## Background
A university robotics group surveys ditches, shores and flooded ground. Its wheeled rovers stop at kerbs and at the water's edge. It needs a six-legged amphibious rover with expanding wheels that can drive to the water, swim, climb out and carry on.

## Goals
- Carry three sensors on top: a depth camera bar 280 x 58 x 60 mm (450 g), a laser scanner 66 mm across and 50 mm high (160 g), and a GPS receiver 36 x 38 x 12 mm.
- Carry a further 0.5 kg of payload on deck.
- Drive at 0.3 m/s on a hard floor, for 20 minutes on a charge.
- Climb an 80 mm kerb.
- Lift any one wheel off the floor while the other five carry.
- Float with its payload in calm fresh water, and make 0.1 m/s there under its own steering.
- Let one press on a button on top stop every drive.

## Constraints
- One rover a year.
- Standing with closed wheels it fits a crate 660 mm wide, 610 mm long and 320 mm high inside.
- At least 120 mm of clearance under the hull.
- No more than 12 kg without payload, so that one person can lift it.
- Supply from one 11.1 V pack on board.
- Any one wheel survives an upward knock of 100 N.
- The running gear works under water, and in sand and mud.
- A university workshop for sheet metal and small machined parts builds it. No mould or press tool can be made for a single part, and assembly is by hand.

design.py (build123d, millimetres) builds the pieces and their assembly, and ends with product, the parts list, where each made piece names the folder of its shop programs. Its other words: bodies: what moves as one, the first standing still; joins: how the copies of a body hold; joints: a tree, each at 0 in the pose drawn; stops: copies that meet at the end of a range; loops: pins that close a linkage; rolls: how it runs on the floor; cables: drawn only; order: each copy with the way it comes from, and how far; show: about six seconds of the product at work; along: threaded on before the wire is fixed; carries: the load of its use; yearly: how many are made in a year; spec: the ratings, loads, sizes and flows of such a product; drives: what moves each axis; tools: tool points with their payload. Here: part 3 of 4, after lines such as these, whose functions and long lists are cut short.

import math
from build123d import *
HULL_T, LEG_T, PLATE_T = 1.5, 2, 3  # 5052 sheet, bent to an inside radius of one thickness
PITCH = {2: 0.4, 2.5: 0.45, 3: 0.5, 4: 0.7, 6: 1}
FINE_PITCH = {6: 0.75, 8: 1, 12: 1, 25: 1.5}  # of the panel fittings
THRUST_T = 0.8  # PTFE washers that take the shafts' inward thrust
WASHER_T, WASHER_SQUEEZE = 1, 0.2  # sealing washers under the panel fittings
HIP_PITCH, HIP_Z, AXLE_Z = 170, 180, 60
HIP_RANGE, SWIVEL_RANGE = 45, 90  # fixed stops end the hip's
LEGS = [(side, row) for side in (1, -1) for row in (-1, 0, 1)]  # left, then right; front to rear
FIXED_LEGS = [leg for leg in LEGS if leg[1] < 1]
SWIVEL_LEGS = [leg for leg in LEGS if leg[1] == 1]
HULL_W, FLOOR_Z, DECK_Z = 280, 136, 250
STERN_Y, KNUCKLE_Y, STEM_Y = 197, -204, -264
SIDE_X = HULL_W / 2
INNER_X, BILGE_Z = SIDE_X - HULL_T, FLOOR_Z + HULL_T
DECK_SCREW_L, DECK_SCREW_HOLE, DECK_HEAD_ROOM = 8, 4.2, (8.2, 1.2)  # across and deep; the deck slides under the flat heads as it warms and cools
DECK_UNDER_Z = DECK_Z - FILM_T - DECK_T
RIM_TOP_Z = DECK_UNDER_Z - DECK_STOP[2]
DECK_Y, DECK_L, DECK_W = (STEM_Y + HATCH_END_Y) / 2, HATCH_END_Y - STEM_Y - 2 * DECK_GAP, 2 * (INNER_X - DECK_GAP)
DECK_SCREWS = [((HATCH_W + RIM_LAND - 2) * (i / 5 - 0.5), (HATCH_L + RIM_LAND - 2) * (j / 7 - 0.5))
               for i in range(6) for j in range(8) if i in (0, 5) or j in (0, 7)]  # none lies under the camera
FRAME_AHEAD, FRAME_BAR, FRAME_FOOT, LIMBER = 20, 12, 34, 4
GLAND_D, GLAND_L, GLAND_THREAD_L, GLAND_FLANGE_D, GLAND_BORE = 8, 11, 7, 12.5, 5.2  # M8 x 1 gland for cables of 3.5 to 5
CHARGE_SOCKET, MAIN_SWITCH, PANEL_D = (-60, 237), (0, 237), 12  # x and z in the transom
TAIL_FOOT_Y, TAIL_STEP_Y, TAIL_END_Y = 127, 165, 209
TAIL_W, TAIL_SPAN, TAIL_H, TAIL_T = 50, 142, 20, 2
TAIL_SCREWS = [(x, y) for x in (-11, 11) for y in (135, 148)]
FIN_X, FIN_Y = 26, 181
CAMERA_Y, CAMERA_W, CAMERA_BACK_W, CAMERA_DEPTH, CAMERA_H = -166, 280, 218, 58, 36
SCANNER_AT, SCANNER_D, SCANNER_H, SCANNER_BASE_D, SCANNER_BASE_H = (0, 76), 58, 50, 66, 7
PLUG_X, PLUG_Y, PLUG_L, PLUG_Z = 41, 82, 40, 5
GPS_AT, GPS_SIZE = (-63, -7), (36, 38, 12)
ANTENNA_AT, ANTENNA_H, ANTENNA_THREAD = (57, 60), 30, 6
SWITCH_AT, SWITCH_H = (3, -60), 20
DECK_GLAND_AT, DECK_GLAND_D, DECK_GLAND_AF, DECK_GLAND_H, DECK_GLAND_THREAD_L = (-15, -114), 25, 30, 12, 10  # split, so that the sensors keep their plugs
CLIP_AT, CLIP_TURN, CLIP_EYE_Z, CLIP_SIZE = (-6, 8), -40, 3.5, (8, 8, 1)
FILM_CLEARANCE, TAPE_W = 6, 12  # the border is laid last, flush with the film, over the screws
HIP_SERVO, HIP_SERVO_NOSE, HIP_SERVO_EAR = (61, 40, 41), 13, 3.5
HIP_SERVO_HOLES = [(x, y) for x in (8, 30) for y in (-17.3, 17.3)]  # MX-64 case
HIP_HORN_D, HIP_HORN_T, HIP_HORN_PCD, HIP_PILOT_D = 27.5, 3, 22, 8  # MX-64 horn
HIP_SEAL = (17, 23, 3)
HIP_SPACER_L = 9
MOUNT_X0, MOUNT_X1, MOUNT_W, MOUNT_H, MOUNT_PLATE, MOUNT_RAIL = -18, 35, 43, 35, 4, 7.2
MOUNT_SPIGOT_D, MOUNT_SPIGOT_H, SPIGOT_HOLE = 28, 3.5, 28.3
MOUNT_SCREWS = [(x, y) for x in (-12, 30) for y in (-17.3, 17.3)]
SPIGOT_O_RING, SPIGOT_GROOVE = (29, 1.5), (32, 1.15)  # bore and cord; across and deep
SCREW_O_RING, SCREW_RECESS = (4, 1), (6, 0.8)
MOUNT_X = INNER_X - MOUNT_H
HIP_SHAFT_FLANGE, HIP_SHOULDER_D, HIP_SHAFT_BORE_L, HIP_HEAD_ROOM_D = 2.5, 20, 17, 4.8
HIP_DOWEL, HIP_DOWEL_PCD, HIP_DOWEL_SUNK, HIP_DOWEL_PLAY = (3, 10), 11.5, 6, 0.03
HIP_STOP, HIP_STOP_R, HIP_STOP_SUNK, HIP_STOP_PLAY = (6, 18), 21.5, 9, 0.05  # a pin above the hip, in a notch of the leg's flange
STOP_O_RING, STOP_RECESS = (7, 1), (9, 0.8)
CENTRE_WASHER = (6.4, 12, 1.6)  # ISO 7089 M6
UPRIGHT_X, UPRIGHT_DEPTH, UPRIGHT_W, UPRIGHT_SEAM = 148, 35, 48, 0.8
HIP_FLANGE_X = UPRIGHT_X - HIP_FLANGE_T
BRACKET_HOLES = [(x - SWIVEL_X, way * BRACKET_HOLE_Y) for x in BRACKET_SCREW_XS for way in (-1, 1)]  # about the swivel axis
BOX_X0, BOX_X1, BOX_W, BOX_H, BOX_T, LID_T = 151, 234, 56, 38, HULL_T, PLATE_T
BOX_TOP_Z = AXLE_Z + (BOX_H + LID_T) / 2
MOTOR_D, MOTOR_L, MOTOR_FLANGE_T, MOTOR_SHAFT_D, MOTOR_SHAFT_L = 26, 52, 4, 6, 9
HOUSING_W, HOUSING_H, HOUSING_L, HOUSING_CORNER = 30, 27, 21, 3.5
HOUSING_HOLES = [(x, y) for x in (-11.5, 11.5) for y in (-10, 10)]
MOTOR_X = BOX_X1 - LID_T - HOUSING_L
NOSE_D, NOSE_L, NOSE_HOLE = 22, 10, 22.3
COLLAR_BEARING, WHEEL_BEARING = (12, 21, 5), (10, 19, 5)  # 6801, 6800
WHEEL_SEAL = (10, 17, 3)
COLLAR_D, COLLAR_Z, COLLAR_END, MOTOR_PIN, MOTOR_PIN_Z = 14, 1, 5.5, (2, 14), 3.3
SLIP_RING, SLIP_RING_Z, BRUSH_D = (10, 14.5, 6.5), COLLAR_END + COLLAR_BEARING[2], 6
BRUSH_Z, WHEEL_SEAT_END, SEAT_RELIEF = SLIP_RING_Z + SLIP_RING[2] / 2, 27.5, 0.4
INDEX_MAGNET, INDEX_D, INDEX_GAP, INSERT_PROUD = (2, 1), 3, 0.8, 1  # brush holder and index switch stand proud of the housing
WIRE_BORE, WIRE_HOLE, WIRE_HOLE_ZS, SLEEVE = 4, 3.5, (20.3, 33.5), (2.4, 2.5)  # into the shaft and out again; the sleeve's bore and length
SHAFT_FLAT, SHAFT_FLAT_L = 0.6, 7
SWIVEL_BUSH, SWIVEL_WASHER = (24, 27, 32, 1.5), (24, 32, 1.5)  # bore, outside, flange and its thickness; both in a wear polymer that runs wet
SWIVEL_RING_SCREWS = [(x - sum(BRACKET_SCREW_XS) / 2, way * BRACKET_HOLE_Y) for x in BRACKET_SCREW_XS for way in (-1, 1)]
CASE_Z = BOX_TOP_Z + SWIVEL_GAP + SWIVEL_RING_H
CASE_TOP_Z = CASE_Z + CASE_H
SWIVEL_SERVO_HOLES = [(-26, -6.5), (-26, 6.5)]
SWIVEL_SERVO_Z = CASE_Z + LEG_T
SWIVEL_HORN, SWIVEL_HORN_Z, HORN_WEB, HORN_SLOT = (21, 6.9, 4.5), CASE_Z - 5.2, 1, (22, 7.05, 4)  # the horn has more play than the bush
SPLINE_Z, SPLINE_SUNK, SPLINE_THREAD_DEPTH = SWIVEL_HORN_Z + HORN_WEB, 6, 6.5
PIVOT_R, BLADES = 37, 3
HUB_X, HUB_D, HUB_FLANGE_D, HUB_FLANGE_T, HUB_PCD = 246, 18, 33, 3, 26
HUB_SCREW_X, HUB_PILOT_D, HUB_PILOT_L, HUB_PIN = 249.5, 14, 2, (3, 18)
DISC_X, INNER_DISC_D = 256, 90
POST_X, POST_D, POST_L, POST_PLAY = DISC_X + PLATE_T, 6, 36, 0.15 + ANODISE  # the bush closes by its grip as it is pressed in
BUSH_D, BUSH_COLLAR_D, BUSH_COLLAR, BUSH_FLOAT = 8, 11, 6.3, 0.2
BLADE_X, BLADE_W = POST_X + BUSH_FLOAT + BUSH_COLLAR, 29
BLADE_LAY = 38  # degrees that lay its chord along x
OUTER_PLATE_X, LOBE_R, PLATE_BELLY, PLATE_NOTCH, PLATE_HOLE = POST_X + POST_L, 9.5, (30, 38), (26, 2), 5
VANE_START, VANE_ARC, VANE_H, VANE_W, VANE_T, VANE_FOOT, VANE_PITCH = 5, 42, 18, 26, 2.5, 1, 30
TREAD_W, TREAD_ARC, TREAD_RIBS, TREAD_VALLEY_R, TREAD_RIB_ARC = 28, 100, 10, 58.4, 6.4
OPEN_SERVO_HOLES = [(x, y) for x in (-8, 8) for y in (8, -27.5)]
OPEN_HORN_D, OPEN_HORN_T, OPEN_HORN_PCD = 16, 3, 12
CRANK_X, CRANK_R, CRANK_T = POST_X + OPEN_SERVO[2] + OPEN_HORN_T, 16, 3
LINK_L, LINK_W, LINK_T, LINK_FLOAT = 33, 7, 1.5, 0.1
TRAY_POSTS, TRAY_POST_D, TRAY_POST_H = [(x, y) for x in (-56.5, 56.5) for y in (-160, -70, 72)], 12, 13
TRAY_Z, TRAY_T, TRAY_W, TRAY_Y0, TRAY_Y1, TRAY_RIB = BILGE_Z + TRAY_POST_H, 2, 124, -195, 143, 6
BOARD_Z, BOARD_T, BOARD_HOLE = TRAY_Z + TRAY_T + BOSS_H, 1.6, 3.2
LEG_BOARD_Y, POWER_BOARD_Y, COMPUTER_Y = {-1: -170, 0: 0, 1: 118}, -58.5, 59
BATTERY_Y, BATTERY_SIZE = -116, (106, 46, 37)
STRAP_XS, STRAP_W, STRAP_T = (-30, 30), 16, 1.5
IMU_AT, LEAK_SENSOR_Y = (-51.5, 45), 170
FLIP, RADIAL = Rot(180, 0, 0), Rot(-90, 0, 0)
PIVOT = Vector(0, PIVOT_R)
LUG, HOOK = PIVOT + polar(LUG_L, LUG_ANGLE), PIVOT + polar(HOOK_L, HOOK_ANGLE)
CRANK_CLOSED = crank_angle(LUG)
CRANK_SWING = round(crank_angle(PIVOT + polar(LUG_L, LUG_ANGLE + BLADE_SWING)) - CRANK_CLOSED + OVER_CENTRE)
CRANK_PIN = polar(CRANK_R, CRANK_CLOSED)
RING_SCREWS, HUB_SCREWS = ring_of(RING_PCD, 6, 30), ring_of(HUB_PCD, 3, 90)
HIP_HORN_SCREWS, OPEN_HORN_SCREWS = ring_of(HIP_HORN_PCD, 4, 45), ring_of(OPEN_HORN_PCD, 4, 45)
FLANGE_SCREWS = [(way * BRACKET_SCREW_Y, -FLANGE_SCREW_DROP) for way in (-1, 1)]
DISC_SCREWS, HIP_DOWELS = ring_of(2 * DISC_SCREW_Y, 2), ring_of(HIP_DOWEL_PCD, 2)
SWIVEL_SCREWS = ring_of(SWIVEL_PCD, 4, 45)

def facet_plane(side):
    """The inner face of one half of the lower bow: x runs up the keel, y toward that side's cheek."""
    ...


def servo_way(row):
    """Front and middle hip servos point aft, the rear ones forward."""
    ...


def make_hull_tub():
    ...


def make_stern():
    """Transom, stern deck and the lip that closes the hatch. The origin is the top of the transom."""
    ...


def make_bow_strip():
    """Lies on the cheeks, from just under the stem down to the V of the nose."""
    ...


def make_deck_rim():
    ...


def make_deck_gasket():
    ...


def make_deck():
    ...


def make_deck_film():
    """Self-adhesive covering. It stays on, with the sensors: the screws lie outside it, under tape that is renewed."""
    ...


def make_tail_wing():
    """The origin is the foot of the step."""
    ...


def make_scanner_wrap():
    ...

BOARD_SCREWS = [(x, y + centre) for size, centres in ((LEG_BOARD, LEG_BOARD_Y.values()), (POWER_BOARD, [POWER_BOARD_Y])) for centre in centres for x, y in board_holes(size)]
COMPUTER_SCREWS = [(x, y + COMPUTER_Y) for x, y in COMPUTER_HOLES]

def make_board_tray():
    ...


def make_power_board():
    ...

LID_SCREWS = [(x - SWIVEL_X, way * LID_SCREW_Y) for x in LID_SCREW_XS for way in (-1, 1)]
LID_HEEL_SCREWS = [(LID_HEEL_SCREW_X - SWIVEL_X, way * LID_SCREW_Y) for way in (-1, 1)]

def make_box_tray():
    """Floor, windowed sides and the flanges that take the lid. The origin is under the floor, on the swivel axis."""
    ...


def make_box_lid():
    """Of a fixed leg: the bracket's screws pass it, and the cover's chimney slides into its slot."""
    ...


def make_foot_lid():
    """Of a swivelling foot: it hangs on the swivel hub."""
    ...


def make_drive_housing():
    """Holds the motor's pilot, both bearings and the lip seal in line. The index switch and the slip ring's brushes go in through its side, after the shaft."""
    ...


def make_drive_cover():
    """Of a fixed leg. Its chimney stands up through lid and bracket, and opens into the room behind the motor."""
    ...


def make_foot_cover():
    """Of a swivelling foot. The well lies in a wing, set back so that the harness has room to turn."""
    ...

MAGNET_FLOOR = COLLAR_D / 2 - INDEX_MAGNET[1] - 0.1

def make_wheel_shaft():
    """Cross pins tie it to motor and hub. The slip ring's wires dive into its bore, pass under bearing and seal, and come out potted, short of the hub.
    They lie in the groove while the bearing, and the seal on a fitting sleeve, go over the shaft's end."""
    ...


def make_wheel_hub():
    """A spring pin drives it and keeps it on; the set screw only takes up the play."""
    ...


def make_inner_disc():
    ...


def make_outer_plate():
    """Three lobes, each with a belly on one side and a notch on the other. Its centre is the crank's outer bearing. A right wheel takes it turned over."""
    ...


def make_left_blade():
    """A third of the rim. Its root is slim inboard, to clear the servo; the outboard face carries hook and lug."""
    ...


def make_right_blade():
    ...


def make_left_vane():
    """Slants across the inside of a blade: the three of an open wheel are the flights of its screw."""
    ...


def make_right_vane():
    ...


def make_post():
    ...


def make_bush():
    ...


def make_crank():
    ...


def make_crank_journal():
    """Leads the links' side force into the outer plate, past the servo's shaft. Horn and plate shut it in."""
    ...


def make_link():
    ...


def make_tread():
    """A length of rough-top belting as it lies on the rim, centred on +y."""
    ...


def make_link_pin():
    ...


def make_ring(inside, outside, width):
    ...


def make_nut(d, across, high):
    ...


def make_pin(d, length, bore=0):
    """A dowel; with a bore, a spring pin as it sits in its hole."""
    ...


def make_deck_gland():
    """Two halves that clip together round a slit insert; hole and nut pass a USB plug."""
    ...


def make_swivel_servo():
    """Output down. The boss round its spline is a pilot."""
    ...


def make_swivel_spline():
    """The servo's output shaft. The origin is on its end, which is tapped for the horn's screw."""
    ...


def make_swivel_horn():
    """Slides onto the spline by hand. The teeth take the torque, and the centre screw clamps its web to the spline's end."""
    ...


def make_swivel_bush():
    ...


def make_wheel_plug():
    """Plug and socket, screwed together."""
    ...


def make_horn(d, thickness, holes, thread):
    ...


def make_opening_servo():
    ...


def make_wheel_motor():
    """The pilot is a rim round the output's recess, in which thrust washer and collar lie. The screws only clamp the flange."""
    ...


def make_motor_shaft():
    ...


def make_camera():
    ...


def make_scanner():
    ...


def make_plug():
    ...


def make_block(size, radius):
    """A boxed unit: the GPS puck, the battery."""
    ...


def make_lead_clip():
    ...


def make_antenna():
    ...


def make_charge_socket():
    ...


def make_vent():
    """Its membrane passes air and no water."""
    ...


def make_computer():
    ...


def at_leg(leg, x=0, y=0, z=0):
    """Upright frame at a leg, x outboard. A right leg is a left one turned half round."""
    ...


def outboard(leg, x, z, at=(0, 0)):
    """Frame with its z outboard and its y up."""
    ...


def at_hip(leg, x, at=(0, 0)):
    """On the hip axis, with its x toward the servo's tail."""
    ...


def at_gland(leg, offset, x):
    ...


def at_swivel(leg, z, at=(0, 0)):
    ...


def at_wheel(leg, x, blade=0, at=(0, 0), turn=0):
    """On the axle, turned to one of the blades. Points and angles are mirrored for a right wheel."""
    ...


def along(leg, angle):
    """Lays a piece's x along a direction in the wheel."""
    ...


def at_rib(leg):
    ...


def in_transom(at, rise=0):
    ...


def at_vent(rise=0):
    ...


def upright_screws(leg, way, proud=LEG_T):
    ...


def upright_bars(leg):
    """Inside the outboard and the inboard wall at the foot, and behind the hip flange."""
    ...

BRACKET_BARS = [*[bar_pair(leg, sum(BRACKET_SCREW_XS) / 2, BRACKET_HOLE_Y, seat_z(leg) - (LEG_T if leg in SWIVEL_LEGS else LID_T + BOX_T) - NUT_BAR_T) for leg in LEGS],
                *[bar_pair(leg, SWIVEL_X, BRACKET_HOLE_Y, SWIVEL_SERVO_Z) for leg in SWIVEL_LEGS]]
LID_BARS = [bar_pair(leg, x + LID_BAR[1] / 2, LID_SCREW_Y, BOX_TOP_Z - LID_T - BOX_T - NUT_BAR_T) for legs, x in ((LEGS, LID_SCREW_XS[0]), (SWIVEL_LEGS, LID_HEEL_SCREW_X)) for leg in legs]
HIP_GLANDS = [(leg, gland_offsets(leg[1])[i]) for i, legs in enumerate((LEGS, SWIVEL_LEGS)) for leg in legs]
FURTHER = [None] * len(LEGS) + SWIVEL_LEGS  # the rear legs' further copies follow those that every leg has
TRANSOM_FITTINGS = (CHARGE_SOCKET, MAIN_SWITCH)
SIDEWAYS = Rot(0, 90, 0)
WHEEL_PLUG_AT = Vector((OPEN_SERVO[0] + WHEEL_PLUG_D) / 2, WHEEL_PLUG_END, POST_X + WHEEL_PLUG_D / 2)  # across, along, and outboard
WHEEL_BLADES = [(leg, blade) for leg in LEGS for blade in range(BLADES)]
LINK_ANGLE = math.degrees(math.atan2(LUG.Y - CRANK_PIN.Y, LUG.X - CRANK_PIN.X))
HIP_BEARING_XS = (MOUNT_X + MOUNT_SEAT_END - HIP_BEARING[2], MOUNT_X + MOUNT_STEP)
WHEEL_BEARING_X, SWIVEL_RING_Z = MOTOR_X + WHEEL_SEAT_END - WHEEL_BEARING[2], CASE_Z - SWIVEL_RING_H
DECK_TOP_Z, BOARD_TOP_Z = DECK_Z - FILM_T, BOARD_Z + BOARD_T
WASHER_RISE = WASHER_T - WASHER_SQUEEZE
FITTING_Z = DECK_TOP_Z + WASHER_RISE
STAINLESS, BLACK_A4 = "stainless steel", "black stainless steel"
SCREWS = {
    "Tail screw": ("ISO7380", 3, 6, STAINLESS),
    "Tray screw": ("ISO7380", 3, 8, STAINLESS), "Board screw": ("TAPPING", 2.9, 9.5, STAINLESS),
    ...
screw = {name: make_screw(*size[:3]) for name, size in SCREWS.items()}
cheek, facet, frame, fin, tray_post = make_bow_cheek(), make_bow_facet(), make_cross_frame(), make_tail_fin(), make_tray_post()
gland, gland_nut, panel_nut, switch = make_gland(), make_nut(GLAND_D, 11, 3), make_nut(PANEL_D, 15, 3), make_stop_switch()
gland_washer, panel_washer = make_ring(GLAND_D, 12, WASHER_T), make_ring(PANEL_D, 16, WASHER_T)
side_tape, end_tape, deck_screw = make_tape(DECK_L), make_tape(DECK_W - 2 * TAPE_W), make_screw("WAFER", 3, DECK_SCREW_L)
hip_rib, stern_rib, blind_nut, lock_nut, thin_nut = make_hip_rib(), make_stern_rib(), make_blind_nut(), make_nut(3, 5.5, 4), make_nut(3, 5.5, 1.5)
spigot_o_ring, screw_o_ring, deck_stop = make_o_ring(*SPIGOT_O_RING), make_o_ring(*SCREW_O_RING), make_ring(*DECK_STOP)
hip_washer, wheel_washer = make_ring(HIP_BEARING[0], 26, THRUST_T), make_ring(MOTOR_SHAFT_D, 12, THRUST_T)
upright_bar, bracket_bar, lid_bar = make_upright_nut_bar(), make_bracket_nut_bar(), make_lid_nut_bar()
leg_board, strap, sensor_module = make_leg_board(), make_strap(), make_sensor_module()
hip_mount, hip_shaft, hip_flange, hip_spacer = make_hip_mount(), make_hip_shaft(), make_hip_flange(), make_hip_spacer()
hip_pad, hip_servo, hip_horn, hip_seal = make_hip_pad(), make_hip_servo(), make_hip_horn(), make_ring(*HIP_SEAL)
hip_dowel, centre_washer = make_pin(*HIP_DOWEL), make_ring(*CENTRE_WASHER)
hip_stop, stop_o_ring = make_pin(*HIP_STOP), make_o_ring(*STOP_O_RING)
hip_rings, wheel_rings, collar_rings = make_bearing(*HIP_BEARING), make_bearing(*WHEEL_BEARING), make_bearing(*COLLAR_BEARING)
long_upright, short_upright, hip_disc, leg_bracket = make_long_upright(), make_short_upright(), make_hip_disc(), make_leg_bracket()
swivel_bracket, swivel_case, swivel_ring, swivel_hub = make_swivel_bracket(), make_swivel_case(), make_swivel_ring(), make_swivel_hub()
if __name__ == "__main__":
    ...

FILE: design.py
    swivel_servo, swivel_spline, swivel_horn = make_swivel_servo(), make_swivel_spline(), make_swivel_horn()
    swivel_bush, swivel_washer = make_swivel_bush(), make_ring(*SWIVEL_WASHER)
    box_tray, box_lid, foot_lid, housing, wheel_shaft = make_box_tray(), make_box_lid(), make_foot_lid(), make_drive_housing(), make_wheel_shaft()
    motor, motor_shaft, wheel_seal, drive_cover, foot_cover = make_wheel_motor(), make_motor_shaft(), make_ring(*WHEEL_SEAL), make_drive_cover(), make_foot_cover()
    motor_pin, hub_pin, lead_sleeve, wheel_plug = make_pin(*MOTOR_PIN, 0.9), make_pin(*HUB_PIN, 1.8), make_ring(SLEEVE[0], WIRE_HOLE + 0.1, SLEEVE[1]), make_wheel_plug()
    slip_rotor, slip_stator = make_ring(*SLIP_RING), make_pin(BRUSH_D, (HOUSING_W - SLIP_RING[1]) / 2 + INSERT_PROUD - 0.1)
    magnet, index_switch = make_pin(*INDEX_MAGNET), make_pin(INDEX_D, (HOUSING_W - COLLAR_D) / 2 + INSERT_PROUD - INDEX_GAP)
    hub, inner_disc, outer_plate, post, bush, tread = make_wheel_hub(), make_inner_disc(), make_outer_plate(), make_post(), make_bush(), make_tread()
    left_blade, right_blade, crank, link, link_pin = make_left_blade(), make_right_blade(), make_crank(), make_link(), make_link_pin()
    opening_servo, opening_horn = make_opening_servo(), make_horn(OPEN_HORN_D, OPEN_HORN_T + 1, OPEN_HORN_SCREWS, 2)
    left_vane, right_vane, journal = make_left_vane(), make_right_vane(), make_crank_journal()

    assembly = Compound(children=[
        Pos(0, 0, FLOOR_Z) * make_hull_tub(),  # Hull tub-1
        Pos(0, STERN_Y, DECK_Z) * make_stern(),  # Stern-1
        *[Pos(x, KNUCKLE_Y, BILGE_Z) * Location(Plane.YZ) * cheek for x in (INNER_X, -SIDE_X)],  # Bow cheek
        *[Location(facet_plane(side)) * Pos(0, 0, -HULL_T * (side > 0)) * facet for side in (1, -1)],  # Bow facet
        Pos(0, STEM_Y, DECK_Z) * Rot(45, 0, 0) * make_bow_strip(),  # Bow strip-1
        *[Pos(0, row * HIP_PITCH - FRAME_AHEAD, BILGE_Z) * Location(Plane.XZ) * frame for row in (-1, 0)],  # Cross frame
        *[at_rib(leg) * hip_rib for leg in FIXED_LEGS],  # Hip rib
        *[at_rib(leg) * stern_rib for leg in SWIVEL_LEGS],  # Stern rib
        Pos(0, DECK_Y, RIM_TOP_Z - PLATE_T) * make_deck_rim(),  # Deck rim-1
        Pos(0, DECK_Y, RIM_TOP_Z) * make_deck_gasket(),  # Deck gasket-1
        *[Pos(x, y + DECK_Y, RIM_TOP_Z) * deck_stop for x, y in DECK_SCREWS],  # Deck stop
        Pos(0, DECK_Y, DECK_UNDER_Z) * make_deck(),  # Deck-1
        Pos(0, DECK_Y, DECK_TOP_Z) * make_deck_film(),  # Deck film-1
        *[Pos(way * (DECK_W - TAPE_W) / 2, DECK_Y, DECK_TOP_Z) * Rot(0, 0, 90) * side_tape for way in (1, -1)],  # Side tape
        *[Pos(0, DECK_Y + way * (DECK_L - TAPE_W) / 2, DECK_TOP_Z) * end_tape for way in (1, -1)],  # End tape
        *[Pos(x, y + DECK_Y, DECK_TOP_Z - DECK_HEAD_ROOM[1]) * deck_screw for x, y in DECK_SCREWS],  # Deck screw
        Pos(0, TAIL_STEP_Y, DECK_Z) * make_tail_wing(),  # Tail wing-1
        *[Pos(side * FIN_X - TAIL_T / 2, FIN_Y, DECK_Z + TAIL_H) * Location(Plane.YZ) * fin for side in (1, -1)],  # Tail fin
        *[Pos(x, y, DECK_Z - HULL_T) * FLIP * blind_nut for x, y in TAIL_SCREWS],  # Tail nut
        *[Pos(x, y, DECK_Z + TAIL_T) * screw["Tail screw"] for x, y in TAIL_SCREWS],  # Tail screw

        Pos(0, CAMERA_Y, DECK_Z) * make_camera(),  # Depth camera-1
        Pos(*SCANNER_AT, DECK_Z) * make_scanner(),  # Scanner-1
        Pos(*SCANNER_AT, DECK_Z + 2 * PLUG_Z) * Rot(0, 0, 90) * make_scanner_wrap(),  # Scanner wrap-1
        Pos(PLUG_X, PLUG_Y, DECK_Z + PLUG_Z) * Location(Plane.XZ) * make_plug(),  # Scanner plug-1
        Pos(*GPS_AT, DECK_Z) * make_block(GPS_SIZE, 2),  # GPS puck-1
        Pos(*CLIP_AT, DECK_Z) * Rot(0, 0, CLIP_TURN) * make_lead_clip(),  # Lead clip-1
        Pos(*ANTENNA_AT, DECK_TOP_Z) * make_ring(ANTENNA_THREAD, 9, WASHER_T),  # Antenna washer-1
        Pos(*ANTENNA_AT, FITTING_Z) * make_antenna(),  # Antenna-1
        Pos(*ANTENNA_AT, DECK_UNDER_Z) * FLIP * make_nut(ANTENNA_THREAD, 8, 2),  # Antenna nut-1
        *[place * panel_washer for place in (Pos(*SWITCH_AT, DECK_TOP_Z), *map(in_transom, TRANSOM_FITTINGS), at_vent())],  # Panel washer
        Pos(*SWITCH_AT, FITTING_Z) * switch,  # Stop switch-1
        in_transom(MAIN_SWITCH, WASHER_RISE) * switch,  # Main switch-1
        in_transom(CHARGE_SOCKET, WASHER_RISE) * make_charge_socket(),  # Charge socket-1
        at_vent(WASHER_RISE) * make_vent(),  # Vent-1
        *[place * FLIP * panel_nut for place in (Pos(*SWITCH_AT, DECK_UNDER_Z), *[in_transom(at, -HULL_T) for at in TRANSOM_FITTINGS], at_vent(-HULL_T))],  # Panel nut
        Pos(*DECK_GLAND_AT, DECK_TOP_Z) * make_ring(DECK_GLAND_D, DECK_GLAND_AF, WASHER_T),  # Deck gland washer-1
        Pos(*DECK_GLAND_AT, FITTING_Z) * make_deck_gland(),  # Deck gland-1
        Pos(*DECK_GLAND_AT, DECK_UNDER_Z) * FLIP * make_nut(DECK_GLAND_D, 32, 5),  # Deck gland nut-1

        *[Pos(x, y, BILGE_Z) * tray_post for x, y in TRAY_POSTS],  # Tray post
        Pos(0, 0, TRAY_Z) * make_board_tray(),  # Board tray-1
        *[Pos(x, y, TRAY_Z + TRAY_T) * screw["Tray screw"] for x, y in TRAY_POSTS],  # Tray screw
        *[Pos(0, y, BOARD_Z) * leg_board for y in LEG_BOARD_Y.values()],  # Leg board
        Pos(0, POWER_BOARD_Y, BOARD_Z) * make_power_board(),  # Power board-1
        Pos(0, COMPUTER_Y, BOARD_Z) * make_computer(),  # Computer-1
        *[Pos(x, y, BOARD_TOP_Z) * screw["Board screw"] for x, y in BOARD_SCREWS],  # Board screw
        *[Pos(x, y, BOARD_TOP_Z) * screw["Computer screw"] for x, y in COMPUTER_SCREWS],  # Computer screw
        Pos(0, BATTERY_Y, TRAY_Z + TRAY_T) * make_block(BATTERY_SIZE, 2),  # Battery-1
        *[Pos(x, BATTERY_Y, TRAY_Z) * strap for x in STRAP_XS],  # Battery strap
        Pos(*IMU_AT, TRAY_Z + TRAY_T) * sensor_module,  # Inertial sensor-1
        Pos(0, LEAK_SENSOR_Y, BILGE_Z) * sensor_module,  # Leak sensor-1

        *[at_hip(leg, MOUNT_X) * hip_mount for leg in LEGS],  # Hip mount
        *[at_hip(leg, MOUNT_X) * hip_servo for leg in LEGS],  # Hip servo
        *[at_hip(leg, MOUNT_X) * hip_horn for leg in LEGS],  # Hip horn
        *[at_hip(leg, MOUNT_X - HIP_SERVO_EAR, at) * FLIP * screw["Hip servo screw"] for leg in LEGS for at in HIP_SERVO_HOLES],  # Hip servo screw
        *[at_hip(leg, MOUNT_X + HIP_HORN_T) * hip_shaft for leg in LEGS],  # Hip shaft
        *[at_hip(leg, MOUNT_X + HIP_HORN_T + HIP_SHAFT_FLANGE, at) * screw["Hip horn screw"] for leg in LEGS for at in HIP_HORN_SCREWS],  # Hip horn screw
        *[at_hip(leg, x) * hip_rings[0] for leg in LEGS for x in HIP_BEARING_XS],  # Hip bearing inner
        *[at_hip(leg, x) * hip_rings[1] for leg in LEGS for x in HIP_BEARING_XS],  # Hip bearing outer
        *[at_hip(leg, HIP_BEARING_XS[0] - HIP_SPACER_L) * hip_spacer for leg in LEGS],  # Hip spacer
        *[at_hip(leg, MOUNT_X + MOUNT_H + MOUNT_SPIGOT_H - HIP_SEAL[2]) * hip_seal for leg in LEGS],  # Hip seal
        *[at_hip(leg, INNER_X - SPIGOT_GROOVE[1] + SPIGOT_O_RING[1] / 2) * spigot_o_ring for leg in LEGS],  # Spigot O-ring
        *[at_hip(leg, INNER_X - SCREW_RECESS[1] + SCREW_O_RING[1] / 2, at) * screw_o_ring for leg in LEGS for at in MOUNT_SCREWS],  # Screw O-ring
        *[outboard(leg, INNER_X - HIP_STOP_SUNK, HIP_Z, (0, HIP_STOP_R)) * hip_stop for leg in LEGS],  # Hip stop
        *[outboard(leg, INNER_X - STOP_RECESS[1] + STOP_O_RING[1] / 2, HIP_Z, (0, HIP_STOP_R)) * stop_o_ring for leg in LEGS],  # Stop O-ring

        *[at_hip(leg, SIDE_X, at) * screw["Mount screw"] for leg in LEGS for at in MOUNT_SCREWS],  # Mount screw
        *[at_hip(leg, SIDE_X) * hip_pad for leg in LEGS],  # Hip pad
        *[at_gland(*place, SIDE_X) * gland_washer for place in HIP_GLANDS],  # Hip gland washer
        *[at_gland(*place, SIDE_X + WASHER_RISE) * gland for place in HIP_GLANDS],  # Hip gland
        *[at_gland(*place, INNER_X) * FLIP * gland_nut for place in HIP_GLANDS],  # Hip gland nut
        *[outboard(leg, HIP_FLANGE_X, HIP_Z) * hip_flange for leg in LEGS],  # Hip flange
        *[at_hip(leg, HIP_FLANGE_X - THRUST_T) * hip_washer for leg in LEGS],  # Hip thrust washer
        *[outboard(leg, HIP_FLANGE_X, HIP_Z, at) * FLIP * screw["Flange screw"] for leg in LEGS for at in FLANGE_SCREWS],  # Flange screw
        *[at_hip(leg, HIP_FLANGE_X - HIP_DOWEL_SUNK, at) * hip_dowel for leg in LEGS for at in HIP_DOWELS],  # Hip dowel

        *[at_leg(leg, UPRIGHT_X, 0, HIP_Z) * long_upright for leg in FIXED_LEGS],  # Long upright
        *[at_leg(leg, UPRIGHT_X, 0, HIP_Z) * short_upright for leg in SWIVEL_LEGS],  # Short upright
        *[outboard(leg, UPRIGHT_X + LEG_T, HIP_Z, at) * screw["Ring screw"] for leg in LEGS for at in RING_SCREWS],  # Ring screw
        *[outboard(leg, UPRIGHT_X + LEG_T, HIP_Z) * centre_washer for leg in LEGS],  # Centre washer
        *[outboard(leg, UPRIGHT_X + LEG_T + CENTRE_WASHER[2], HIP_Z) * screw["Centre screw"] for leg in LEGS],  # Centre screw
        *[outboard(leg, UPRIGHT_X + UPRIGHT_DEPTH, HIP_Z) * hip_disc for leg in LEGS],  # Hip disc
        *[outboard(leg, UPRIGHT_X + UPRIGHT_DEPTH + LEG_T, HIP_Z, at) * screw["Disc screw"] for leg in LEGS for at in DISC_SCREWS],  # Disc screw
        *[outboard(leg, UPRIGHT_X + UPRIGHT_DEPTH - LEG_T, HIP_Z, at) * FLIP * lock_nut for leg in LEGS for at in DISC_SCREWS],  # Disc nut
        *[at_swivel(leg, BOX_TOP_Z) * leg_bracket for leg in FIXED_LEGS],  # Leg bracket
        *[at_swivel(leg, CASE_TOP_Z) * swivel_bracket for leg in SWIVEL_LEGS],  # Swivel bracket
        *[place * screw["Upright screw"] for leg in LEGS for way in (1, -1) for place in upright_screws(leg, way)],  # Upright screw
        *[place * upright_bar for leg in LEGS for place in upright_bars(leg)],  # Upright nut bar
        *[at_swivel(leg, BOX_TOP_Z + LEG_T, at) * screw["Bracket screw"] for leg in FIXED_LEGS for at in BRACKET_HOLES],  # Bracket screw
        *[at_swivel(leg, CASE_TOP_Z + LEG_T, at) * screw["Case screw"] for leg in SWIVEL_LEGS for at in BRACKET_HOLES],  # Case screw
        *[place * bracket_bar for pair in BRACKET_BARS for place in pair],  # Bracket nut bar

        *[at_swivel(leg, CASE_Z) * swivel_case for leg in SWIVEL_LEGS],  # Swivel case
        *[at_swivel(leg, SWIVEL_SERVO_Z) * swivel_servo for leg in SWIVEL_LEGS],  # Swivel servo
        *[at_swivel(leg, SPLINE_Z) * swivel_spline for leg in SWIVEL_LEGS],  # Swivel spline
        *[at_swivel(leg, SWIVEL_HORN_Z) * swivel_horn for leg in SWIVEL_LEGS],  # Swivel horn
        *[at_swivel(leg, SWIVEL_HORN_Z) * FLIP * screw["Swivel horn screw"] for leg in SWIVEL_LEGS],  # Swivel horn screw
        *[at_swivel(leg, CASE_Z, at) * FLIP * screw["Swivel servo screw"] for leg in SWIVEL_LEGS for at in SWIVEL_SERVO_HOLES],  # Swivel servo screw
        *[at_swivel(leg, SWIVEL_RING_Z) * swivel_ring for leg in SWIVEL_LEGS],  # Swivel ring
        *[at_swivel(leg, SWIVEL_RING_Z, at) * FLIP * screw["Swivel ring screw"] for leg in SWIVEL_LEGS for at in SWIVEL_RING_SCREWS],  # Swivel ring screw
        *[at_swivel(leg, SWIVEL_RING_Z) * swivel_bush for leg in SWIVEL_LEGS],  # Swivel bush
        *[at_swivel(leg, CASE_Z - SWIVEL_WASHER[2]) * swivel_washer for leg in SWIVEL_LEGS],  # Swivel thrust washer
        *[at_swivel(leg, BOX_TOP_Z) * swivel_hub for leg in SWIVEL_LEGS],  # Swivel hub
        *[at_swivel(leg, BOX_TOP_Z - LID_T, at) * FLIP * screw["Swivel hub screw"] for leg in SWIVEL_LEGS for at in SWIVEL_SCREWS],  # Swivel hub screw

        *[at_swivel(leg, BOX_TOP_Z - BOX_H) * box_tray for leg in LEGS],  # Box tray
        *[at_swivel(leg, BOX_TOP_Z) * box_lid for leg in FIXED_LEGS],  # Box lid
        *[at_swivel(leg, BOX_TOP_Z) * foot_lid for leg in SWIVEL_LEGS],  # Foot lid
        *[at_swivel(leg, BOX_TOP_Z, at) * screw["Lid screw"] for leg in LEGS for at in LID_SCREWS],  # Lid screw
        *[at_swivel(leg, BOX_TOP_Z, at) * screw["Heel screw"] for leg in SWIVEL_LEGS for at in LID_HEEL_SCREWS],  # Heel screw
        *[place * lid_bar for pair in LID_BARS for place in pair],  # Lid nut bar
        *[outboard(leg, MOTOR_X, AXLE_Z) * housing for leg in LEGS],  # Drive housing
        *[outboard(leg, BOX_X1, AXLE_Z, at) * screw["Drive screw"] for leg in LEGS for at in HOUSING_HOLES],  # Drive screw
        *[outboard(leg, MOTOR_X, AXLE_Z) * motor for leg in LEGS],  # Wheel motor
        *[outboard(leg, MOTOR_X - MOTOR_FLANGE_T, AXLE_Z, at) * FLIP * screw["Motor screw"] for leg in LEGS for at in HOUSING_HOLES],  # Motor screw
        *[outboard(leg, MOTOR_X, AXLE_Z) * drive_cover for leg in FIXED_LEGS],  # Drive cover
        *[outboard(leg, MOTOR_X, AXLE_Z) * foot_cover for leg in SWIVEL_LEGS],  # Foot cover
        *[at_wheel(leg, MOTOR_X) * motor_shaft for leg in LEGS],  # Motor shaft
        *[at_wheel(leg, MOTOR_X) * wheel_shaft for leg in LEGS],  # Wheel shaft
        *[at_wheel(leg, MOTOR_X) * wheel_washer for leg in LEGS],  # Wheel thrust washer
        *[at_wheel(leg, MOTOR_X + MOTOR_PIN_Z) * Pos(-MOTOR_PIN[1] / 2, 0) * SIDEWAYS * motor_pin for leg in LEGS],  # Motor pin
        *[at_wheel(leg, MOTOR_X + MOTOR_PIN_Z, at=(0, MAGNET_FLOOR)) * RADIAL * magnet for leg in LEGS],  # Index magnet
        *[outboard(leg, MOTOR_X + MOTOR_PIN_Z, AXLE_Z, (COLLAR_D / 2 + INDEX_GAP, 0)) * SIDEWAYS * index_switch for leg in LEGS],  # Index switch
        *[at_wheel(leg, MOTOR_X + z, at=(0, WHEEL_BEARING[0] / 2 - SLEEVE[1] - 0.4)) * RADIAL * lead_sleeve for leg in LEGS for z in WIRE_HOLE_ZS],  # Lead sleeve
        *[at_wheel(leg, MOTOR_X + SLIP_RING_Z) * slip_rotor for leg in LEGS],  # Slip ring rotor
        *[outboard(leg, MOTOR_X + BRUSH_Z, AXLE_Z, (SLIP_RING[1] / 2 + 0.1, 0)) * SIDEWAYS * slip_stator for leg in LEGS],  # Slip ring stator
        *[at_wheel(leg, MOTOR_X + COLLAR_END) * collar_rings[0] for leg in LEGS],  # Collar bearing inner
        *[at_wheel(leg, MOTOR_X + COLLAR_END) * collar_rings[1] for leg in LEGS],  # Collar bearing outer
        *[at_wheel(leg, WHEEL_BEARING_X) * wheel_rings[0] for leg in LEGS],  # Wheel bearing inner
        *[at_wheel(leg, WHEEL_BEARING_X) * wheel_rings[1] for leg in LEGS],  # Wheel bearing outer
        *[at_wheel(leg, MOTOR_X + HOUSING_L + NOSE_L - WHEEL_SEAL[2]) * wheel_seal for leg in LEGS],  # Wheel seal

        *[at_wheel(leg, HUB_X) * hub for leg in LEGS],  # Wheel hub
        *[at_wheel(leg, HUB_SCREW_X) * Pos(-HUB_PIN[1] / 2, 0) * SIDEWAYS * hub_pin for leg in LEGS],  # Hub pin
        *[at_wheel(leg, HUB_SCREW_X, at=(0, SHAFT_FLAT - WHEEL_BEARING[0] / 2 - SCREWS["Hub set screw"][2])) * RADIAL * FLIP * screw["Hub set screw"] for leg in LEGS],  # Hub set screw
        *[at_wheel(leg, DISC_X - HUB_FLANGE_T, at=at) * FLIP * screw["Hub screw"] for leg in LEGS for at in HUB_SCREWS],  # Hub screw
        *[at_wheel(leg, DISC_X) * inner_disc for leg in LEGS],  # Inner disc
        *[at_wheel(leg, POST_X) * opening_servo for leg in LEGS],  # Opening servo
        *[at_wheel(leg, WHEEL_PLUG_AT.Z, at=WHEEL_PLUG_AT) * RADIAL * FLIP * wheel_plug for leg in LEGS],  # Wheel plug
        *[at_wheel(leg, CRANK_X - OPEN_HORN_T - 1) * along(leg, CRANK_CLOSED) * opening_horn for leg in LEGS],  # Opening horn
        *[at_wheel(leg, DISC_X, at=at) * FLIP * screw["Opening servo screw"] for leg in LEGS for at in OPEN_SERVO_HOLES],  # Opening servo screw
        *[at_wheel(leg, CRANK_X) * along(leg, CRANK_CLOSED) * crank for leg in LEGS],  # Crank
        *[at_wheel(leg, CRANK_X) * journal for leg in LEGS],  # Crank journal
        *[at_wheel(leg, CRANK_X + CRANK_T) * along(leg, CRANK_CLOSED) * Pos(*at) * screw["Crank screw"] for leg in LEGS for at in OPEN_HORN_SCREWS],  # Crank screw
        *[at_wheel(leg, POST_X, i, PIVOT) * post for leg, i in WHEEL_BLADES],  # Post
        *[at_wheel(leg, POST_X + BUSH_FLOAT, i, PIVOT) * bush for leg, i in WHEEL_BLADES],  # Bush
        *[at_wheel(leg, BLADE_X, i, turn=-BLADE_LAY) * left_blade for leg, i in WHEEL_BLADES if leg[0] > 0],  # Left blade
        *[at_wheel(leg, BLADE_X, i, turn=-BLADE_LAY) * right_blade for leg, i in WHEEL_BLADES if leg[0] < 0],  # Right blade
        *[at_wheel(leg, BLADE_X, i, turn=VANE_START) * left_vane for leg, i in WHEEL_BLADES if leg[0] > 0],  # Left vane
        *[at_wheel(leg, BLADE_X, i, turn=VANE_START) * right_vane for leg, i in WHEEL_BLADES if leg[0] < 0],  # Right vane
        *[at_wheel(leg, BLADE_X + (BLADE_W - TREAD_W) / 2, i, turn=TREAD_ARC / 2 - 90) * tread for leg, i in WHEEL_BLADES],  # Tread
        *[at_wheel(leg, CRANK_X + CRANK_T + LINK_FLOAT, i, CRANK_PIN) * along(leg, LINK_ANGLE) * link for leg, i in WHEEL_BLADES],  # Link
        *[at_wheel(leg, CRANK_X + CRANK_T, i, CRANK_PIN) * link_pin for leg, i in WHEEL_BLADES],  # Crank pin
        *[at_wheel(leg, CRANK_X + CRANK_T, i, LUG) * link_pin for leg, i in WHEEL_BLADES],  # Blade pin
        *[at_wheel(leg, OUTER_PLATE_X + LEG_T * (leg[0] < 0)) * Rot(0, 90 - 90 * leg[0], 0) * outer_plate for leg in LEGS],  # Outer plate
        *[at_wheel(leg, OUTER_PLATE_X + LEG_T, i, PIVOT) * screw["Post screw"] for leg, i in WHEEL_BLADES],  # Post screw
        *[at_wheel(leg, DISC_X, i, PIVOT) * FLIP * thin_nut for leg, i in WHEEL_BLADES],  # Post nut
    ])


# ================================================================ product
UP, DOWN, AFT, FORE = [0, 0, 1], [0, 0, -1], [0, 1, 0], [0, -1, 0]
LEG_NAMES = {leg: f"{'left' if leg[0] > 0 else 'right'} {('front', 'middle', 'rear')[leg[1] + 1]}" for leg in LEGS}
SHEET, BAR, BRIGHT = "aluminium 5052-H32", "aluminium 6061-T6", "polished aluminium"


def made(name, material, finish, **more):
    return {name: {"folder": name.lower().replace(" ", "_"), "material": material, "finish": finish, **more}}


def bought(name, what, finish, grams=None, material=None, threads=None):
    known = {"bought": what, "finish": finish, "grams": grams, "material": material, "threads": threads}
    return {name: {key: value for key, value in known.items() if value}}


def thread(d, z0, z1, places=((0, 0),), male=False):
    """Of a bought part; those over M4 are panel fittings, with fine threads."""
    return [{"male": male, "d": d, "pitch": (FINE_PITCH if d > 4 else PITCH)[d], "from": [x, y, z0], "to": [x, y, z1]} for x, y in places]


def numbered(name, count):
    return [f"{name}-{i + 1}" for i in range(count)]


def of(leg, name, each=1, legs=LEGS):
    """The copies of a piece that belong to one leg."""
    return [f"{name}-{legs.index(leg) * each + i + 1}" for i in range(each)]


def one(leg, name, legs=LEGS):
    return of(leg, name, 1, legs)[0]


def handed(leg, name):
    """A wheel's blades or vanes."""
    return of(leg, ("Left " if leg[0] > 0 else "Right ") + name, BLADES, [other for other in LEGS if other[0] == leg[0]])


def seat_screws(leg):
    return of(leg, "Case screw", 4, SWIVEL_LEGS) if leg in SWIVEL_LEGS else of(leg, "Bracket screw", 4, FIXED_LEGS)


def upright_of(leg):
    return one(leg, "Short upright", SWIVEL_LEGS) if leg in SWIVEL_LEGS else one(leg, "Long upright", FIXED_LEGS)


def bracket_of(leg):
    return one(leg, "Swivel bracket", SWIVEL_LEGS) if leg in SWIVEL_LEGS else one(leg, "Leg bracket", FIXED_LEGS)


def lid_of(leg):
    return one(leg, "Foot lid", SWIVEL_LEGS) if leg in SWIVEL_LEGS else one(leg, "Box lid", FIXED_LEGS)


def cover_of(leg):
    return one(leg, "Foot cover", SWIVEL_LEGS) if leg in SWIVEL_LEGS else one(leg, "Drive cover", FIXED_LEGS)


def further(leg, name, each=1):
    return of(leg, name, each, FURTHER) if leg in SWIVEL_LEGS else []


def box_body(leg):
    return LEG_NAMES[leg] + (" foot" if leg in SWIVEL_LEGS else " leg")


def spot(place):
    return [round(v, 4) for v in place.position]


# The two servos that run under water are waterproof model servos of the stock sizes
HIP_SERVO_UNIT = "bus servo actuator 40 x 61 x 41, 12 V 4.1 A, 200:1, 6 N m, 12-bit magnetic encoder (MX-64 class)"
SWIVEL_SERVO_UNIT = "waterproof brushless PWM servo actuator, standard size 40 x 20 x 38, 12 V 5 A, steel gears, 8.2 N m, 60 rpm, magnetic sensor, IP67"
OPEN_SERVO_UNIT = "waterproof brushless PWM servo actuator, low profile 40.5 x 20.5 x 26, 12 V 2.5 A, steel gears, 3.4 N m, 70 rpm, magnetic sensor, IP67"
MOTOR_UNIT = "planetary gear motor 26 x 52, 12 V, 9.3 mN m/A, 190:1, 60 rpm, 1.5 N m at 1.3 A, 4 N m at 3.4 A, Hall encoder, cross-drilled shaft, pilot 21 h6"
SLIP_RING_UNIT = "separate slip ring, 3 ways, 3 A: rotor 10 x 14.5 x 6.5 with wires from its end face, and brush holder"

pieces = {
    **{k: v for name in ("Hull tub", "Stern", "Bow cheek", "Bow facet", "Tail wing", "Tail fin", "Long upright", "Short upright", "Hip disc", "Leg bracket",
                         "Swivel bracket", "Swivel case", "Box tray", "Box lid", "Foot lid", "Outer plate") for k, v in made(name, SHEET, BRIGHT).items()},
    **{k: v for name in ("Bow strip", "Cross frame", "Hip rib", "Stern rib", "Deck rim", "Inner disc", "Upright nut bar", "Bracket nut bar", "Lid nut bar")
       for k, v in made(name, SHEET, "aluminium").items()},
    **{k: v for name in ("Tray post", "Hip mount", "Hip flange", "Hip spacer", "Swivel ring", "Drive housing", "Wheel hub",
                         "Left blade", "Right blade") for k, v in made(name, BAR, "aluminium").items()},
    **{k: v for name in ("Hip shaft", "Swivel hub", "Post") for k, v in made(name, "aluminium 7075-T6", "dark grey anodised aluminium").items()},
    **{k: v for name in ("Wheel shaft", "Crank journal") for k, v in made(name, "stainless steel 303", "stainless steel").items()},
    **{k: v for name in ("Board tray", "Left vane", "Right vane") for k, v in made(name, "PA12", "white plastic").items()},
    **made("Crank", "stainless steel 304", "stainless steel"), **made("Link", "phosphor bronze", "bronze"),
    **made("Bush", "acetal (POM)", "black plastic"), **made("Drive cover", "PA12", "#2e2c1c paint"), **made("Foot cover", "PA12", "#2e2c1c paint"),
    **made("Deck", "ABS", "white plastic"), **made("Deck film", "PET", "white plastic"), **made("Scanner wrap", "PET", "white plastic"),
    **made("Deck gasket", "foam", "black rubber"), **made("Hip pad", "rubber EPDM", "black rubber"),
    **made("Leg board", "FR4", "green plastic"), **made("Power board", "FR4", "green plastic"),

    **{name: {"bought": f"{standard} {'' if standard == 'TAPPING' else 'M'}{d}x{length}", "finish": finish} for name, (standard, d, length, finish) in SCREWS.items()},
    **bought("Disc nut", "ISO10511 M3", STAINLESS), **bought("Post nut", "ISO4035 M3", STAINLESS), **bought("Centre washer", "ISO7089 M6", STAINLESS),
    **bought("Hip dowel", "ISO2338 3x10", STAINLESS), **bought("Hip stop", "ISO2338 6x18", STAINLESS), **bought("Motor pin", "coiled spring pin ISO 8748 2 x 14, heavy duty", "steel", 0.3, "spring steel"),
    **bought("Hub pin", "spring pin ISO 8752 3 x 18, A2", STAINLESS, 0.6, "stainless steel 304"),
    **bought("Tail nut", "blind self-clinching nut M3, closed end", "stainless steel", 0.8, "stainless steel 304", thread(3, -0.9, 4.4)),
    **bought("Deck screw", f"wafer-head socket screw M3 x {DECK_SCREW_L}, A2, set in neutral-cure silicone", STAINLESS, 0.6, "stainless steel 304", thread(3, 0, -DECK_SCREW_L, male=True)),
    **bought("Deck stop", "shim ring DIN 988 3 x 6 x 2, A2", "stainless steel", 0.3, "stainless steel 304"),
    **{f"{name} O-ring": {"bought": f"ORING {bore}x{cord}", "material": "rubber NBR"} for name, (bore, cord) in (("Spigot", SPIGOT_O_RING), ("Screw", SCREW_O_RING), ("Stop", STOP_O_RING))},
    **bought("Hip thrust washer", "thrust washer 17 x 26 x 0.8 PTFE", "white plastic", 0.5, "PTFE"),
    **bought("Wheel thrust washer", "thrust washer 6 x 12 x 0.8 PTFE", "white plastic", 0.15, "PTFE"),
    **{k: v for name, size in (("Hip gland", "8 x 12"), ("Deck gland", "25 x 30"), ("Panel", "12 x 16"), ("Antenna", "6 x 9"))
       for k, v in bought(name + " washer", f"sealing washer {size} x 1 NBR", "black rubber", 0.1, "rubber NBR").items()},
    **bought("Swivel bush", "flanged plain bearing 24 x 27 x 3.3, flange 32 x 1.5, self-lubricating polymer", "dark grey plastic", 1, "acetal (POM)"),
    **bought("Swivel thrust washer", "thrust washer 24 x 32 x 1.5, self-lubricating polymer", "dark grey plastic", 0.8, "acetal (POM)"),
    **{k: v for name in ("Side tape", "End tape") for k, v in bought(name, "waterproof vinyl tape 12 x 0.2, cut to length", "white plastic", 1, "PVC").items()},
    **bought("Lead sleeve", "silicone grommet sleeve 2.4 x 3.6, potted", "black rubber", 0.1, "silicone"),
    **{k: v for name in ("Crank pin", "Blade pin") for k, v in bought(name, "shoulder screw DIN 923 M3 x 1.6, A2", "stainless steel", 0.9, "stainless steel 304", thread(3, 0, -4.5, male=True)).items()},
    **{f"{place} bearing {ring}": {"bought": f"BEARING {number}"} for place, number in (("Hip", 6903), ("Collar", 6801), ("Wheel", 6800)) for ring in ("inner", "outer")},
    **bought("Hip seal", "lip seal 17 x 23 x 3 NBR", "black rubber", 1.5, "rubber NBR"),
    **bought("Wheel seal", "lip seal 10 x 17 x 3 NBR", "black rubber", 1, "rubber NBR"),
    **bought("Tread", "rough-top conveyor belting 4 x 28, cut to 100", "#3a9466 rubber", 10, "rubber NR"),
    **bought("Hip servo", HIP_SERVO_UNIT, "black plastic", 125),
    **bought("Hip horn", HIP_SERVO_UNIT, "aluminium", 10, threads=thread(2.5, HIP_HORN_T, 0.2, HIP_HORN_SCREWS)),
    **bought("Swivel servo", SWIVEL_SERVO_UNIT, "#33301f plastic", 82, threads=thread(3, 0, 6, SWIVEL_SERVO_HOLES)),
    **bought("Swivel spline", SWIVEL_SERVO_UNIT, STAINLESS, 2, threads=thread(3, 0, SPLINE_THREAD_DEPTH)),
    **bought("Swivel horn", "bar horn for a 25-tooth spline", STAINLESS, 3, "stainless steel 304"),
    **bought("Opening servo", OPEN_SERVO_UNIT, "black plastic", 58, threads=thread(2, 0, 6, OPEN_SERVO_HOLES)),
    **bought("Opening horn", OPEN_SERVO_UNIT, "aluminium", 2, threads=thread(2, OPEN_HORN_T + 1, 0, OPEN_HORN_SCREWS)),
    **bought("Wheel motor", MOTOR_UNIT, "#2b2a1e paint", 125),
    **bought("Motor shaft", MOTOR_UNIT, "stainless steel", 5),
    **bought("Slip ring rotor", SLIP_RING_UNIT, "brass", 2), **bought("Slip ring stator", SLIP_RING_UNIT, "black plastic", 1),
    **bought("Index magnet", "MAGNET 2x1", "nickel"), **bought("Index switch", "Hall switch 3 mm, 5 V, open collector", "black plastic", 0.5),
    **bought("Wheel plug", "keyed inline plug and socket 8 x 22, 3 ways, 3 A, IP68", "black plastic", 3, "PVC"),
    **bought("Depth camera", "depth camera bar 12 V 6 W (Kinect)", "black plastic", 450, "ABS"),
    **bought("Scanner", "laser scanner 5 V 2.5 W", "#26282b plastic", 160, "PC"),
    **bought("Scanner plug", "mini USB plug, moulded on its lead", "dark grey plastic", 5, "PVC"),
    **bought("GPS puck", "GPS receiver puck 5 V, USB", "#26282b plastic", 35, "ABS"),
    **bought("Lead clip", "self-adhesive cable clip for 3 mm", "black plastic", 0.2, "PA6"),
    **bought("Antenna", "stub antenna 2.4 GHz with sealed bulkhead socket", "black plastic", 6, threads=thread(ANTENNA_THREAD, 0, -9, male=True)),
    **bought("Antenna nut", "panel nut M6 x 0.75", "brass", 0.5, threads=thread(ANTENNA_THREAD, 0, 2)),
    **bought("Stop switch", "latching stop switch 12 mm with boot, 24 V 2 A, IP67", "black plastic", 10, threads=thread(PANEL_D, 0, -12, male=True)),
    **bought("Main switch", "latching main switch 12 mm with boot, 24 V 5 A, IP67", "black plastic", 10, threads=thread(PANEL_D, 0, -12, male=True)),
    **bought("Charge socket", "charging socket M12 with cap, 5 ways, 4 A, IP67", "black plastic", 10, threads=thread(PANEL_D, 0, -10, male=True)),
    **bought("Vent", "membrane vent M12 x 1, IP68", "black plastic", 2, "PA6", thread(PANEL_D, 0, -7, male=True)),
    **bought("Panel nut", "panel nut M12 x 1", "stainless steel", 2, threads=thread(PANEL_D, 0, 3)),
    **bought("Hip gland", "cable gland M8 x 1, IP68", "black plastic", 1.5, "PA6", thread(GLAND_D, 0, -GLAND_THREAD_L, male=True)),
    **bought("Hip gland nut", "gland locknut M8 x 1", "black plastic", 0.3, "PA6", thread(GLAND_D, 0, 3)),
    **bought("Deck gland", "split cable gland M25 x 1.5 with a slit four-hole insert, IP66", "black plastic", 12, "PA6", thread(DECK_GLAND_D, 0, -DECK_GLAND_THREAD_L, male=True)),
    **bought("Deck gland nut", "gland locknut M25 x 1.5", "black plastic", 2.5, "PA6", thread(DECK_GLAND_D, 0, 5)),
    **bought("Battery", "lithium polymer battery 3S 11.1 V 5000 mAh 30 C, short pack, with balancing protection board and thermistor", "blue plastic", 380),
    **bought("Battery strap", "hook-and-loop strap 16 mm", "black fabric", 4, "fabric"),
    **bought("Computer", "single-board computer with radio, 5 V 7 W", "green plastic", 55),
    **bought("Inertial sensor", "inertial sensor module 5 V", "blue plastic", 3), **bought("Leak sensor", "leak sensor module 5 V", "red plastic", 3),
}

TRAY_POST_COPIES = numbered("Tray post", len(TRAY_POSTS))
joins = [[a, b, "weld"] for a, others in {
    "Hull tub-1": ["Stern-1", "Deck rim-1", *numbered("Cross frame", 2), *numbered("Bow cheek", 2), *numbered("Bow facet", 2), *TRAY_POST_COPIES,
                   *numbered("Hip rib", 4), *numbered("Stern rib", 2)],
    "Deck rim-1": ["Stern-1", "Bow strip-1", *numbered("Bow cheek", 2), *numbered("Cross frame", 2), *numbered("Hip rib", 4)], "Stern-1": numbered("Stern rib", 2),
    "Bow strip-1": [*numbered("Bow cheek", 2), *numbered("Bow facet", 2)],
    "Bow facet-1": ["Bow facet-2", "Bow cheek-1"], "Bow facet-2": ["Bow cheek-2"],
    "Tail wing-1": numbered("Tail fin", 2)}.items() for b in others]
joins += [[nut, "Stern-1", "press"] for nut in numbered("Tail nut", 4)]  # clinched: the sheet flows into an undercut of the shank
joins += [[copy, "Deck film-1", "glue"] for copy in ("Deck-1", "Depth camera-1", "Scanner-1", "GPS puck-1", "Lead clip-1")]
TAPES = [*numbered("Side tape", 2), *numbered("End tape", 2)]
joins += [[tape, "Deck-1", "glue"] for tape in TAPES]
joins += [["Scanner wrap-1", "Scanner-1", "glue"], ["Scanner plug-1", "Scanner-1", "press"], ["Inertial sensor-1", "Board tray-1", "glue"], ["Leak sensor-1", "Hull tub-1", "glue"]]
joins += [[strap, copy, "tie"] for strap in numbered("Battery strap", 2) for copy in ("Battery-1", "Board tray-1")]

bodies, joints, loops, stops, drives = {"hull": ["Hull tub-1"]}, [], [], [], []
for leg in LEGS:
    name = LEG_NAMES[leg]
    thigh, foot, wheel, crank = name + " leg", box_body(leg), name + " wheel", name + " crank"
    hinge = lambda joint, on, moves, place, **more: joints.append({"name": f"{name} {joint}", "type": "hinge", "on": on, "moves": moves, "at": spot(place), "axis": [1, 0, 0], **more})
    drive = lambda joint, by, rated, peak, rpm: drives.append({"joint": f"{name} {joint}", "by": by, "rated": rated, "peak": peak, "speed": 6 * rpm})
    each = lambda counts, legs=LEGS: [copy for piece, count in counts.items() for copy in of(leg, piece, count, legs)]
    rear_each = lambda counts: each(counts, SWIVEL_LEGS)

    bodies[thigh] = [upright_of(leg), bracket_of(leg), *seat_screws(leg), *each({
        "Hip horn": 1, "Hip shaft": 1, "Hip horn screw": 4, "Hip dowel": 2, "Hip bearing inner": 2, "Hip thrust washer": 1, "Hip flange": 1, "Flange screw": 2, "Ring screw": 6,
        "Centre washer": 1, "Centre screw": 1, "Hip disc": 1, "Disc screw": 2, "Disc nut": 2, "Upright screw": 4, "Upright nut bar": 3, "Bracket nut bar": 2})]
    hinge("hip", "hull", thigh, at_hip(leg, HIP_BEARING_XS[0]), range=[-HIP_RANGE, HIP_RANGE])
    drive("hip", each({"Hip servo": 1, "Hip horn": 1}), 1.5, 6, 63)
    if leg[1]:  # the end legs lean on theirs while the rover drives on open wheels
        stops.append({"joint": name + " hip", "at": -servo_way(leg[1]) * HIP_RANGE, "between": [one(leg, "Hip stop"), one(leg, "Hip flange")]})
    if leg in SWIVEL_LEGS:
        bodies[thigh] += further(leg, "Bracket nut bar", 2) + rear_each({"Swivel case": 1, "Swivel servo": 1, "Swivel servo screw": 2, "Swivel ring": 1, "Swivel ring screw": 4,
                                                                         "Swivel bush": 1, "Swivel thrust washer": 1})
        bodies[foot] = rear_each({"Swivel hub": 1, "Swivel spline": 1, "Swivel horn": 1, "Swivel horn screw": 1, "Swivel hub screw": 4, "Heel screw": 2}) + further(leg, "Lid nut bar", 2)
        hinge("swivel", thigh, foot, at_swivel(leg, CASE_Z), axis=UP, range=[-SWIVEL_RANGE, SWIVEL_RANGE])
        drive("swivel", rear_each({"Swivel servo": 1, "Swivel spline": 1}), 2.5, 8.2, 60)  # the wheel motor asks 94 / 60 of its own torque: 2.35 and 6.3
        joins.append([*rear_each({"Swivel bush": 1, "Swivel ring": 1}), "press"])
    bodies[foot] += [lid_of(leg), cover_of(leg), *each({"Box tray": 1, "Lid screw": 4, "Lid nut bar": 2, "Drive housing": 1, "Drive screw": 4, "Wheel motor": 1, "Motor screw": 4,
                                           "Slip ring stator": 1, "Index switch": 1, "Collar bearing outer": 1, "Wheel bearing outer": 1, "Wheel seal": 1, "Wheel thrust washer": 1})]
    bodies[wheel] = each({"Inner disc": 1, "Motor shaft": 1, "Wheel shaft": 1, "Motor pin": 1, "Index magnet": 1, "Lead sleeve": 2, "Slip ring rotor": 1, "Collar bearing inner": 1,
                          "Wheel bearing inner": 1, "Wheel hub": 1, "Hub pin": 1, "Hub set screw": 1, "Hub screw": 3, "Opening servo": 1, "Opening servo screw": 4, "Wheel plug": 1,
                          "Post": BLADES, "Outer plate": 1, "Post screw": BLADES, "Post nut": BLADES})
    hinge("drive", foot, wheel, at_wheel(leg, WHEEL_BEARING_X))
    drive("drive", each({"Wheel motor": 1, "Motor shaft": 1}), 1.5, 4, 60)
    bodies[crank] = each({"Crank": 1, "Crank journal": 1, "Opening horn": 1, "Crank screw": 4, "Crank pin": BLADES})
    hinge("opening", wheel, crank, at_wheel(leg, CRANK_X), range=[0, CRANK_SWING])
    drive("opening", each({"Opening servo": 1, "Opening horn": 1}), 1, 3.4, 70)
    stops.append({"joint": name + " opening", "at": CRANK_SWING, "between": [one(leg, "Crank"), handed(leg, "blade")[0]]})
    for i, (blade_copy, vane_copy) in enumerate(zip(handed(leg, "blade"), handed(leg, "vane"))):  # the loops set these hinges' ranges: a blade swings 60 degrees
        blade, link = f"{name} blade {i + 1}", f"{name} link {i + 1}"
        bush_copy, tread_copy, pin_copy, link_copy = (of(leg, piece, BLADES)[i] for piece in ("Bush", "Tread", "Blade pin", "Link"))
        bodies[blade], bodies[link] = [blade_copy, bush_copy, tread_copy, vane_copy, pin_copy], [link_copy]
        hinge(f"pivot {i + 1}", wheel, blade, at_wheel(leg, BLADE_X + BLADE_W / 2, i, PIVOT))
        hinge(f"crank pin {i + 1}", crank, link, at_wheel(leg, CRANK_X + CRANK_T, i, CRANK_PIN))
        loops.append({"between": [link, blade], "at": spot(at_wheel(leg, CRANK_X + CRANK_T, i, LUG)), "axis": [1, 0, 0]})
        joins += [[bush_copy, blade_copy, "press"], [tread_copy, blade_copy, "glue"], [vane_copy, blade_copy, "glue"]]
    for seat, held in (("Hip mount", {"Hip bearing outer": 2, "Hip seal": 1, "Hip stop": 1}), ("Hip shaft", {"Hip dowel": 2}), ("Drive housing", {"Wheel bearing outer": 1, "Wheel seal": 1}),
                       ("Wheel shaft", {"Lead sleeve": 2, "Motor pin": 1, "Hub pin": 1}), ("Wheel hub", {"Hub pin": 1}), ("Crank", {"Crank journal": 1})):
        joins += [[copy, one(leg, seat), "press"] for copy in each(held)]
    # Epoxy keeps the nut bars in place until their screws are in. Medium retaining compound, and silicone under cover and plug, part again for service.
    joins += [[bar, upright_of(leg), "glue"] for bar in of(leg, "Upright nut bar", 3)]
    joins += [[bar, one(leg, "Swivel case", SWIVEL_LEGS) if leg in SWIVEL_LEGS else one(leg, "Box tray"), "glue"] for bar in of(leg, "Bracket nut bar", 2) + further(leg, "Bracket nut bar", 2)]
    joins += [[bar, one(leg, "Box tray"), "glue"] for bar in of(leg, "Lid nut bar", 2) + further(leg, "Lid nut bar", 2)]
    for seat, held in (("Hip shaft", {"Hip bearing inner": 2}), ("Wheel shaft", {"Collar bearing inner": 1, "Wheel bearing inner": 1, "Slip ring rotor": 1, "Index magnet": 1}),
                       ("Drive housing", {"Collar bearing outer": 1, "Slip ring stator": 1, "Index switch": 1}), ("Opening servo", {"Wheel plug": 1})):
        joins += [[copy, one(leg, seat), "glue"] for copy in each(held)]
    joins.append([cover_of(leg), one(leg, "Drive housing"), "glue"])
    joins.append([one(leg, "Hip pad"), "Hull tub-1", "glue"])


# ---------------------------------------------------------------- order of assembly
def put(copies, way=None, travel=30, path=None):
    step = {"put": [copies] if isinstance(copies, str) else list(copies)}
    return step | ({"path": path} if path else {"from": list(way), "travel": travel} if way else {})


def group(name, *steps):
    return {"group": name, "steps": list(steps)}


def direction(place):
    return [round(v, 6) for v in Plane(place).z_dir]


def hip_steps(leg):
    name, out, inward = LEG_NAMES[leg], [leg[0], 0, 0], [-leg[0], 0, 0]
    bearings = list(zip(of(leg, "Hip bearing inner", 2), of(leg, "Hip bearing outer", 2)))
    way_in = [[-leg[0] * 28, 0, 0], *([[0, -88, 0]] if leg in SWIVEL_LEGS else []), [0, 0, 100]]
    glands = lambda piece: of(leg, piece) + further(leg, piece)
    return [
        group(name + " hip shaft", put(one(leg, "Hip shaft")), put(of(leg, "Hip dowel", 2), out, 15)),
        group(name + " hip servo", put([one(leg, "Hip servo"), one(leg, "Hip horn")]), put(f"@{name} hip shaft", out), put(of(leg, "Hip horn screw", 4), out, 50)),
        group(name + " hip unit", put(one(leg, "Hip mount")), put(bearings[0], inward, 40), put(one(leg, "Hip spacer"), inward), put(bearings[1], inward),
              put(f"@{name} hip servo", inward, 55), put(of(leg, "Hip servo screw", 4), inward, 55), put(one(leg, "Hip seal"), out, 15),
              put(one(leg, "Hip stop"), out, 20), put(of(leg, "Spigot O-ring") + of(leg, "Stop O-ring") + of(leg, "Screw O-ring", 4), out, 20)),
        put(f"@{name} hip unit", path=way_in), put(of(leg, "Mount screw", 4), out, 20), put(one(leg, "Hip pad"), out, 15),
        put(glands("Hip gland washer"), out, 15), put(glands("Hip gland"), out, 20),
        put(glands("Hip gland nut"), path=[[-leg[0] * 30, 0, 0], [0, 0, -3], *way_in[1:]]), put(one(leg, "Hip thrust washer"), out, 15),
    ]
